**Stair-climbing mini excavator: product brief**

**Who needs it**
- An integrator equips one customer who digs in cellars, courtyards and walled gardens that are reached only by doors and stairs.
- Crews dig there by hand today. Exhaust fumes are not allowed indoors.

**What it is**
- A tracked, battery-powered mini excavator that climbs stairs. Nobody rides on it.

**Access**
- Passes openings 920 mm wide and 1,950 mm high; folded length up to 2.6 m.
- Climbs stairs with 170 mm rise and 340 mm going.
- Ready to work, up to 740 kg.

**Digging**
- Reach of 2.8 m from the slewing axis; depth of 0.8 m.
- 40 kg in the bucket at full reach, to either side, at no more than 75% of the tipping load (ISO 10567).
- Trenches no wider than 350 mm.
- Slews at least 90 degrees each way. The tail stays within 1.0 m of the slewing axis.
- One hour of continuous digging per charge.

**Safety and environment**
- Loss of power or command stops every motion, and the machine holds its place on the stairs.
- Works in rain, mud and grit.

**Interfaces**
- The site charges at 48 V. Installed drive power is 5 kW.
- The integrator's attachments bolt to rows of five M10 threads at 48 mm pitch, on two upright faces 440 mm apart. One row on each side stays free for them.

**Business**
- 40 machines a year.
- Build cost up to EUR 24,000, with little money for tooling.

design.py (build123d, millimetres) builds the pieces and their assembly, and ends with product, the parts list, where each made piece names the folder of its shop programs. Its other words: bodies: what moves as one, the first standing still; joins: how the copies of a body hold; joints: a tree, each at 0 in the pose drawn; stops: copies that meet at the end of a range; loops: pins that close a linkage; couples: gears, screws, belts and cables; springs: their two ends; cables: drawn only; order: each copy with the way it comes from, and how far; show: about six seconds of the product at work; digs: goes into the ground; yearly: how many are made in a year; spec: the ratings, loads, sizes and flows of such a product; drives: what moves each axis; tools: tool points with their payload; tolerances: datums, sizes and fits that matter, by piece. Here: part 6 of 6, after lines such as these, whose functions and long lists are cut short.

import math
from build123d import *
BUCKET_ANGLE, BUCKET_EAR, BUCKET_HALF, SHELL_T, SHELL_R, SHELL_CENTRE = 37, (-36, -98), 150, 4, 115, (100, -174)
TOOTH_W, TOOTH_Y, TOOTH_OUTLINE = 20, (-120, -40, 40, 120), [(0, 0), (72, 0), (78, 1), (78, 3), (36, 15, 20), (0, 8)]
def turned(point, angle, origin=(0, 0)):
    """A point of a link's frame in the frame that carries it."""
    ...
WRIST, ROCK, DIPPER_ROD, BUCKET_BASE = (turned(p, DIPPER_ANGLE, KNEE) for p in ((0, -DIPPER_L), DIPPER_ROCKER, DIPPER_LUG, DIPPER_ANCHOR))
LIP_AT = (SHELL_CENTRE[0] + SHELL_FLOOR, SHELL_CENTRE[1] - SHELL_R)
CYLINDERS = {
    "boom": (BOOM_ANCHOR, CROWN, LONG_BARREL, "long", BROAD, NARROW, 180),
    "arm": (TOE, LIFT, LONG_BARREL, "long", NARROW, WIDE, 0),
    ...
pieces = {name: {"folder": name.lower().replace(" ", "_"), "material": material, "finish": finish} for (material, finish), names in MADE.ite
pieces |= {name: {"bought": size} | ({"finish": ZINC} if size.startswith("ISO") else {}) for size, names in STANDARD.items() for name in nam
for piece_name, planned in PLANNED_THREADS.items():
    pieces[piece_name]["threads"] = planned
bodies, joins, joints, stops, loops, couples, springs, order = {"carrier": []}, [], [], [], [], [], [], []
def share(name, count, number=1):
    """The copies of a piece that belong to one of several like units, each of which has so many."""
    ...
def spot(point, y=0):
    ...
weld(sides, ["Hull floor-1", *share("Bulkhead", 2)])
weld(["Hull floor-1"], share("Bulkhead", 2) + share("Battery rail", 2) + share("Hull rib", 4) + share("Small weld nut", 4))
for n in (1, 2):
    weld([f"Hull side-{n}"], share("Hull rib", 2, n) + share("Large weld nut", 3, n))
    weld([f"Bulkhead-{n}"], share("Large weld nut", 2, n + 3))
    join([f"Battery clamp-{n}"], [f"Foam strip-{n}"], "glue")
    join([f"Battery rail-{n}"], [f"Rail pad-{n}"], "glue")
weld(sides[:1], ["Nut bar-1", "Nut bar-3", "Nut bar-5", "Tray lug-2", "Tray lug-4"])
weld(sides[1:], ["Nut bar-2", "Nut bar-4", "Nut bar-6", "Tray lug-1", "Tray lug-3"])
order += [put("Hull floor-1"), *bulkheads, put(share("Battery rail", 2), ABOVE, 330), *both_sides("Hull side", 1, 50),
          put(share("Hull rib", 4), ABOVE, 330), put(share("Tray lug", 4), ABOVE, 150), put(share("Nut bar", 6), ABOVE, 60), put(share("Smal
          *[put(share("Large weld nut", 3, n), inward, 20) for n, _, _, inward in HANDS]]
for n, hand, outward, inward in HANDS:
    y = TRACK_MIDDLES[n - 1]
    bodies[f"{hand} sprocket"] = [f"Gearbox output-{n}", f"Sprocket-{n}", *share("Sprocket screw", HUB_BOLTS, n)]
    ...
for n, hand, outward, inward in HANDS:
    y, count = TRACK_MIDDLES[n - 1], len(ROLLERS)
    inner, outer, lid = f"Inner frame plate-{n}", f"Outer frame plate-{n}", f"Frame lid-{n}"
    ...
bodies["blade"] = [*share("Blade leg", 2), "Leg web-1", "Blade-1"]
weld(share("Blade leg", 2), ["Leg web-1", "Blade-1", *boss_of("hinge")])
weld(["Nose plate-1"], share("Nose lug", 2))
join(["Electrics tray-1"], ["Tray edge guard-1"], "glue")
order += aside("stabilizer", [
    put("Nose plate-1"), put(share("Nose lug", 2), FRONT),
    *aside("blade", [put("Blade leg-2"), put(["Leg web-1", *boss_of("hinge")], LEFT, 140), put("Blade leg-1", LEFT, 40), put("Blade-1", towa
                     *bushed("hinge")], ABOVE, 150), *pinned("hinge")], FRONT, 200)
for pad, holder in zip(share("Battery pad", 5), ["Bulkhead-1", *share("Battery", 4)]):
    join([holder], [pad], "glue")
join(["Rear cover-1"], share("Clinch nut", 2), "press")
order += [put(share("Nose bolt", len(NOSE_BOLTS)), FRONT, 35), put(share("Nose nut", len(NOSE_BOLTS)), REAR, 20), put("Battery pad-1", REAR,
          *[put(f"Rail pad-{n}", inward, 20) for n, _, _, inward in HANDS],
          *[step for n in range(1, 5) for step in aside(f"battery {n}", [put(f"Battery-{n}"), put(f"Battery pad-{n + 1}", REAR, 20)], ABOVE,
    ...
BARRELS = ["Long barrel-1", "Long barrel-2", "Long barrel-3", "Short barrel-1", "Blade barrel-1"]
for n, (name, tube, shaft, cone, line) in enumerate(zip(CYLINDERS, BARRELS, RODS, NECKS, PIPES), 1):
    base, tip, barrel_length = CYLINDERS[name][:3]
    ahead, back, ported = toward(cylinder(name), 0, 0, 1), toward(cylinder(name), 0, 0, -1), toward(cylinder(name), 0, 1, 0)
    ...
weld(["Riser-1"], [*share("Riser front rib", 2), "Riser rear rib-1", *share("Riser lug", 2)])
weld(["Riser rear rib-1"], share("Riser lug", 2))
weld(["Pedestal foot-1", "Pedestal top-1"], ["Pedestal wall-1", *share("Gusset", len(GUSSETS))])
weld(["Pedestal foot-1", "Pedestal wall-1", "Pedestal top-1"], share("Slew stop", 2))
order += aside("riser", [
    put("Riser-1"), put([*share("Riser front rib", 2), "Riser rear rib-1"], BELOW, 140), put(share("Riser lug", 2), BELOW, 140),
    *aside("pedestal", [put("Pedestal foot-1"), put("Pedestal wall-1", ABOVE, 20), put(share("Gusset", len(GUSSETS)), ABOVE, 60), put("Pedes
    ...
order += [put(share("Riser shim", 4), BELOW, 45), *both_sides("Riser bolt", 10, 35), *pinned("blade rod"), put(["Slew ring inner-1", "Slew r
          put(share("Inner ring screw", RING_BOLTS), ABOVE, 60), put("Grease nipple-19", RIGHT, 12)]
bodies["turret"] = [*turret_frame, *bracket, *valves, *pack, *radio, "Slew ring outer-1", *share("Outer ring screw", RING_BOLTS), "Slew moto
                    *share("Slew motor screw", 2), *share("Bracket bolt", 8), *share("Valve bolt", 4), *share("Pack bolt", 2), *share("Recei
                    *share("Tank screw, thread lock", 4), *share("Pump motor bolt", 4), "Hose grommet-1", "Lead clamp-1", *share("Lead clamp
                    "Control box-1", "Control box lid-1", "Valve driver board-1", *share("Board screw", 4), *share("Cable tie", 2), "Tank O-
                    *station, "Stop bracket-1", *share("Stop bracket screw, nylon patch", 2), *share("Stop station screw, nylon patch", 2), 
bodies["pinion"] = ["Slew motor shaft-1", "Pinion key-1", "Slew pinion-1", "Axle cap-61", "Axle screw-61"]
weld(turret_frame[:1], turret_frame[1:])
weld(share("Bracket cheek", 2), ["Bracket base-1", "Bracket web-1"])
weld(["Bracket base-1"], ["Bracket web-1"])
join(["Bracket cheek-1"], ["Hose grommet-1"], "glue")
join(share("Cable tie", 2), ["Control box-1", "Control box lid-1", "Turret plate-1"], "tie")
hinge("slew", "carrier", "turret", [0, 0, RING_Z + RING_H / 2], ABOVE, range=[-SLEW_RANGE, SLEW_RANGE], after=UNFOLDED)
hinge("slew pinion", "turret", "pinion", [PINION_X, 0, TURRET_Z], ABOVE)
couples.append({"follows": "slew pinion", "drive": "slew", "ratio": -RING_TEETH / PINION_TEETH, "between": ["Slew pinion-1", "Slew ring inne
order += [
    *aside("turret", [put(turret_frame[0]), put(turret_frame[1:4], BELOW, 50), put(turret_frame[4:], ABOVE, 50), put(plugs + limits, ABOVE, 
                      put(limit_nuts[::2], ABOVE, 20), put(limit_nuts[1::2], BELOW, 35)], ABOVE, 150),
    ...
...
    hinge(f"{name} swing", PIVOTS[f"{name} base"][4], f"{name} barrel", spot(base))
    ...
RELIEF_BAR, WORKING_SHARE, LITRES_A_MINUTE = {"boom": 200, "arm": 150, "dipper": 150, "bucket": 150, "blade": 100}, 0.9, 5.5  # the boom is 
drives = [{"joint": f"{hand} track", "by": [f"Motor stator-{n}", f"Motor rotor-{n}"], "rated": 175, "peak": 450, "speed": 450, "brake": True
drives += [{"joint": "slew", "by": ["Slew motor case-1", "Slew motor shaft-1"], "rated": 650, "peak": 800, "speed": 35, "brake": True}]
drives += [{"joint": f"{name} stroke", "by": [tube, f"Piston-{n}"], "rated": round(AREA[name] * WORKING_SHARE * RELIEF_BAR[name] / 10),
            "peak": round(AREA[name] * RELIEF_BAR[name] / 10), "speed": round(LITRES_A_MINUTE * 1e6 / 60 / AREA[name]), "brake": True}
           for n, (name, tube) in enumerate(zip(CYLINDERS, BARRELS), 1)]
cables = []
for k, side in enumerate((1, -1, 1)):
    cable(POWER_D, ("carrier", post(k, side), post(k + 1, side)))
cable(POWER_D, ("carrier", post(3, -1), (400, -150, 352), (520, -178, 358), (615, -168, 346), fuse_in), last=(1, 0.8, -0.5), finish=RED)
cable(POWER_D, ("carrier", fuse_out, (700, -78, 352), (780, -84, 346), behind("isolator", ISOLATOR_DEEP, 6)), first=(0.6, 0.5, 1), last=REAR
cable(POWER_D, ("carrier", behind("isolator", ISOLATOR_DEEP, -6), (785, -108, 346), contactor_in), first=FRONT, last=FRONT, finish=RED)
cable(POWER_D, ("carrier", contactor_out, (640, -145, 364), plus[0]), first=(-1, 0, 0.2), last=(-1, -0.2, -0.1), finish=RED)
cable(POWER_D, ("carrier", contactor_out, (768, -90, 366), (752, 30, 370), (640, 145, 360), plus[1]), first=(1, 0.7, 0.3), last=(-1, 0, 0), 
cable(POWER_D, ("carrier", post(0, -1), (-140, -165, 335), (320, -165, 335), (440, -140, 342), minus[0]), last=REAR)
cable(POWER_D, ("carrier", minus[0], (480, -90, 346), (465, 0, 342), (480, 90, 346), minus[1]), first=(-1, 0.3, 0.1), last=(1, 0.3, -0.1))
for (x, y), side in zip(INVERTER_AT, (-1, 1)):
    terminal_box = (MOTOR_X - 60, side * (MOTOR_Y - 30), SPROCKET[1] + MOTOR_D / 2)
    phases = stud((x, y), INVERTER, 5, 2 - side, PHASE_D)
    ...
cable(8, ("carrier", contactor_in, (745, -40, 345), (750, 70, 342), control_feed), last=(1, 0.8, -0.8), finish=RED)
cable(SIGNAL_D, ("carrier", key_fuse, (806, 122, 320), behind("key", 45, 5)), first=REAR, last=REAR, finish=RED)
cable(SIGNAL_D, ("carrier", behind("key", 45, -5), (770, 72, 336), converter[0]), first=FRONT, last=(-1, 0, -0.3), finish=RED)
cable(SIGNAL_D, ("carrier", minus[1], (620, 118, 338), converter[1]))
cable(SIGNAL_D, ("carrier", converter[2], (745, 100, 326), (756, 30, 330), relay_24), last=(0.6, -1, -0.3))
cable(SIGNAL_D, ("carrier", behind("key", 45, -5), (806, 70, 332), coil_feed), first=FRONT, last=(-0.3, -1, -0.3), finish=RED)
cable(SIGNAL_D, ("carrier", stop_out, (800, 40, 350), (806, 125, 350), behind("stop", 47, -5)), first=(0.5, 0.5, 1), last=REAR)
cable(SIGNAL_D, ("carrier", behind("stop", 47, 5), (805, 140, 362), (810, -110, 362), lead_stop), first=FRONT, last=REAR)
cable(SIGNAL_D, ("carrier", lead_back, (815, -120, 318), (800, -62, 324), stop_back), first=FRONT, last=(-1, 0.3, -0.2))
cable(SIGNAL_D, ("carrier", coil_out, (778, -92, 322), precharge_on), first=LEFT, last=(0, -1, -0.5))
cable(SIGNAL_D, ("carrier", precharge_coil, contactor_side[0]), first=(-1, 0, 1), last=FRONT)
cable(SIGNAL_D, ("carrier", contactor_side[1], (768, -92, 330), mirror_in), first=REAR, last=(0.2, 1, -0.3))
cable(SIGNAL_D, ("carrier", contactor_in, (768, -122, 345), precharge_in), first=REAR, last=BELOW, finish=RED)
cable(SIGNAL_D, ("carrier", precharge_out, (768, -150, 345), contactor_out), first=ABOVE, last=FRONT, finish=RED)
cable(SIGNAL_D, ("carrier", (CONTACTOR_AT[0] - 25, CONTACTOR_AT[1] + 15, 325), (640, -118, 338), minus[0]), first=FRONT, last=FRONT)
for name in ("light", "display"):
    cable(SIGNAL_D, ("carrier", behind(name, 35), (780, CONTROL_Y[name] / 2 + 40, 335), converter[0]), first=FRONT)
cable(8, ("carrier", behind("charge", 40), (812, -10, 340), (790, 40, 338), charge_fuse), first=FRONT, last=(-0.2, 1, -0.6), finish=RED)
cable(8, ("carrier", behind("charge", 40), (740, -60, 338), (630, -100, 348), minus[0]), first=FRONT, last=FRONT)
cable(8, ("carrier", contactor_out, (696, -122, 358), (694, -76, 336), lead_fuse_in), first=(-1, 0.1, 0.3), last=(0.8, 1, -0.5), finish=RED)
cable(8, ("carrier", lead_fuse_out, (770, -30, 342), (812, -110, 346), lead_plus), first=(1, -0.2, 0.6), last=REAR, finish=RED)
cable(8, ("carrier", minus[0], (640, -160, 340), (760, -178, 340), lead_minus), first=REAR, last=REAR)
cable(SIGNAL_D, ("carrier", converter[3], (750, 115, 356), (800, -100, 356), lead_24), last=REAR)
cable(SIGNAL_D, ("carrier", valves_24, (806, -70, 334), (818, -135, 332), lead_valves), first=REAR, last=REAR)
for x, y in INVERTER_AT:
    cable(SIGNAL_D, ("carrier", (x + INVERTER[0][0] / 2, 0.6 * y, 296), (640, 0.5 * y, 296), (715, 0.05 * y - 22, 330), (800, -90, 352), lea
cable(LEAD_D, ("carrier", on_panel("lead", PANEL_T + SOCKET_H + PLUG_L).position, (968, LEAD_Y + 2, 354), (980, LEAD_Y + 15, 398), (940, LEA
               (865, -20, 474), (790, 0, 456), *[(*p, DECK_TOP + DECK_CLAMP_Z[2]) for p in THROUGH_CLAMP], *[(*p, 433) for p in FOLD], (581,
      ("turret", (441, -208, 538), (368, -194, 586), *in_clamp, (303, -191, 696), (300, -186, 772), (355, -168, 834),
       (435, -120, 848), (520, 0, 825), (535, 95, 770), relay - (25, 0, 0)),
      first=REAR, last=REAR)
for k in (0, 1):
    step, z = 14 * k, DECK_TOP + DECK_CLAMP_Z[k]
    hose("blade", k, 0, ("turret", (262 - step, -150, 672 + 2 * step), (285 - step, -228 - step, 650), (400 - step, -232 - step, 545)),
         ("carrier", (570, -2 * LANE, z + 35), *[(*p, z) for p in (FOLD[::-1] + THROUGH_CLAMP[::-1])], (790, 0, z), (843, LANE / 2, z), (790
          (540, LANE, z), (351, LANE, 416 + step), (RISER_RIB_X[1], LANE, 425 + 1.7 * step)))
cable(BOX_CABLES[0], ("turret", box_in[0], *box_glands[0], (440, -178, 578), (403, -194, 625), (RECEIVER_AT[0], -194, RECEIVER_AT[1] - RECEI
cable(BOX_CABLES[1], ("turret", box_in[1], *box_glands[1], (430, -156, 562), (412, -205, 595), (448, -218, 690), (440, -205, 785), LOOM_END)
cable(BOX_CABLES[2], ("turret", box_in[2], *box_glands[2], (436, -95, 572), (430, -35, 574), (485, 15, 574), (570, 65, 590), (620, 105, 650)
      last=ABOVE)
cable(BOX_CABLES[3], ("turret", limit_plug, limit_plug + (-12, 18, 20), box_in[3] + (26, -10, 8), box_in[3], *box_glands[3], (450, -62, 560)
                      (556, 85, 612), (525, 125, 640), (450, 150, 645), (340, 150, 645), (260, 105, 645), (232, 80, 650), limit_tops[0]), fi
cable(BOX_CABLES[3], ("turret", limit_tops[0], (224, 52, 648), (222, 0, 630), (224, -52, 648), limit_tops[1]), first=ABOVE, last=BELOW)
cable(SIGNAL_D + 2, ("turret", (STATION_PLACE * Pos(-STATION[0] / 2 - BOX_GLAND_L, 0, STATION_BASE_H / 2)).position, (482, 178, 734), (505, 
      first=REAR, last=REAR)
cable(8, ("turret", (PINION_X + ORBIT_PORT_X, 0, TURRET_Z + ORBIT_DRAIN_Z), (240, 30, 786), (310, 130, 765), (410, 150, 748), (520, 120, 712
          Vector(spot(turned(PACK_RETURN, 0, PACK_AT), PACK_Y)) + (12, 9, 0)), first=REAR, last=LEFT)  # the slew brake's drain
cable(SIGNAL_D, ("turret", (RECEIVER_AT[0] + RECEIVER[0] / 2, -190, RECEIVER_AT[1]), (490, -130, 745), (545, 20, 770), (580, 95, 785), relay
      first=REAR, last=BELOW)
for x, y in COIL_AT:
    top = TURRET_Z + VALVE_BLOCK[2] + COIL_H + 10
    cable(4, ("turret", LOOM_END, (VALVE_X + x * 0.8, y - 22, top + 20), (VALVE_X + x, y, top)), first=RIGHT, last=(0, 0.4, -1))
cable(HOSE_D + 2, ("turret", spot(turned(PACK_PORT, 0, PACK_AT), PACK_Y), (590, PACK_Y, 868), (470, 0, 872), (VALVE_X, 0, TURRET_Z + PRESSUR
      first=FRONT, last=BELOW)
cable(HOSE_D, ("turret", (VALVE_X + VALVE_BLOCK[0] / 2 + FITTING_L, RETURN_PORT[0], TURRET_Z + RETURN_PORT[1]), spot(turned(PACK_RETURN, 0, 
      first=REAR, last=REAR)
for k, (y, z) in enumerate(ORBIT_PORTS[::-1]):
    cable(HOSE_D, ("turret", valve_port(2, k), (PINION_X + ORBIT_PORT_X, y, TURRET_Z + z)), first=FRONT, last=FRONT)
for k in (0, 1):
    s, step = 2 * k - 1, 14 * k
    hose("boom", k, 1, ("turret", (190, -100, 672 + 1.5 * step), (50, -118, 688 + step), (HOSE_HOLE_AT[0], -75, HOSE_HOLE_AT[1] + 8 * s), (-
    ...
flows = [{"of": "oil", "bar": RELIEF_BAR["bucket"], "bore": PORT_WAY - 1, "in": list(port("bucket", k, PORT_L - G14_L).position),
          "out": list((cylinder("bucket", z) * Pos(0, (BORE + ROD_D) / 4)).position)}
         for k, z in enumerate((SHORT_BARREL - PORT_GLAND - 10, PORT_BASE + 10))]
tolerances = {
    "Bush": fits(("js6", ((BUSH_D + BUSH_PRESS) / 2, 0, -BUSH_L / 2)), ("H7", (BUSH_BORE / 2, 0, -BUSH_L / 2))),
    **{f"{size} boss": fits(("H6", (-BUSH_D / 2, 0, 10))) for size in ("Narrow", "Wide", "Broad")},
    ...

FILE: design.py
product = {
    "name": "Tracked stair-climbing mini excavator",
    "yearly": 40,
    "pieces": pieces, "bodies": bodies, "joins": joins, "joints": joints, "stops": stops, "loops": loops, "couples": couples, "springs": springs,
    "drives": drives,
    # At the full reach of 3110 over the side, the machine tips over its rollers' edge, 393 from the middle, with 54 kg; the payload is 74% of that (ISO 10567: 75% at most).
    "tools": [{"on": "Bucket lip-1", "at": spot(turned(LIP_AT, BUCKET_ANGLE, WRIST)), "payload_kg": 40}],
    "cables": cables,
    "order": order,
    "tolerances": tolerances,
    "digs": ["Bucket lip-1", "Bucket shell-1", "Blade-1", *share("Bucket side", 2), *share("Bucket tooth", len(TOOTH_Y))],
    "show": [
        {"move": {"left track": 180, "right track": 180, "arm stroke": 169, "dipper stroke": 128}, "seconds": 1},
        {"move": {"blade stroke": 307, "boom stroke": 230, "arm stroke": 193, "dipper stroke": 236, "bucket stroke": -144}, "seconds": 1.3},
        {"move": {"boom stroke": 254, "arm stroke": 189, "dipper stroke": 181, "bucket stroke": -96}, "seconds": 0.6},
        {"move": {"boom stroke": 258, "arm stroke": 212, "dipper stroke": 75, "bucket stroke": 22}, "seconds": 1},
        {"move": {"boom stroke": 148, "bucket stroke": 72, "slew": 70}, "seconds": 1.3},
        {"move": {"dipper stroke": 236, "bucket stroke": -170}, "seconds": 1},
    ],
    "spec": {"grams": 740000, "volts": 48, "watts": 5000, "flows": flows,
             "loads": [{"in": tube, "bar": RELIEF_BAR[name]} for name, tube in zip(CYLINDERS, BARRELS) if name in ("boom", "bucket")]},
}
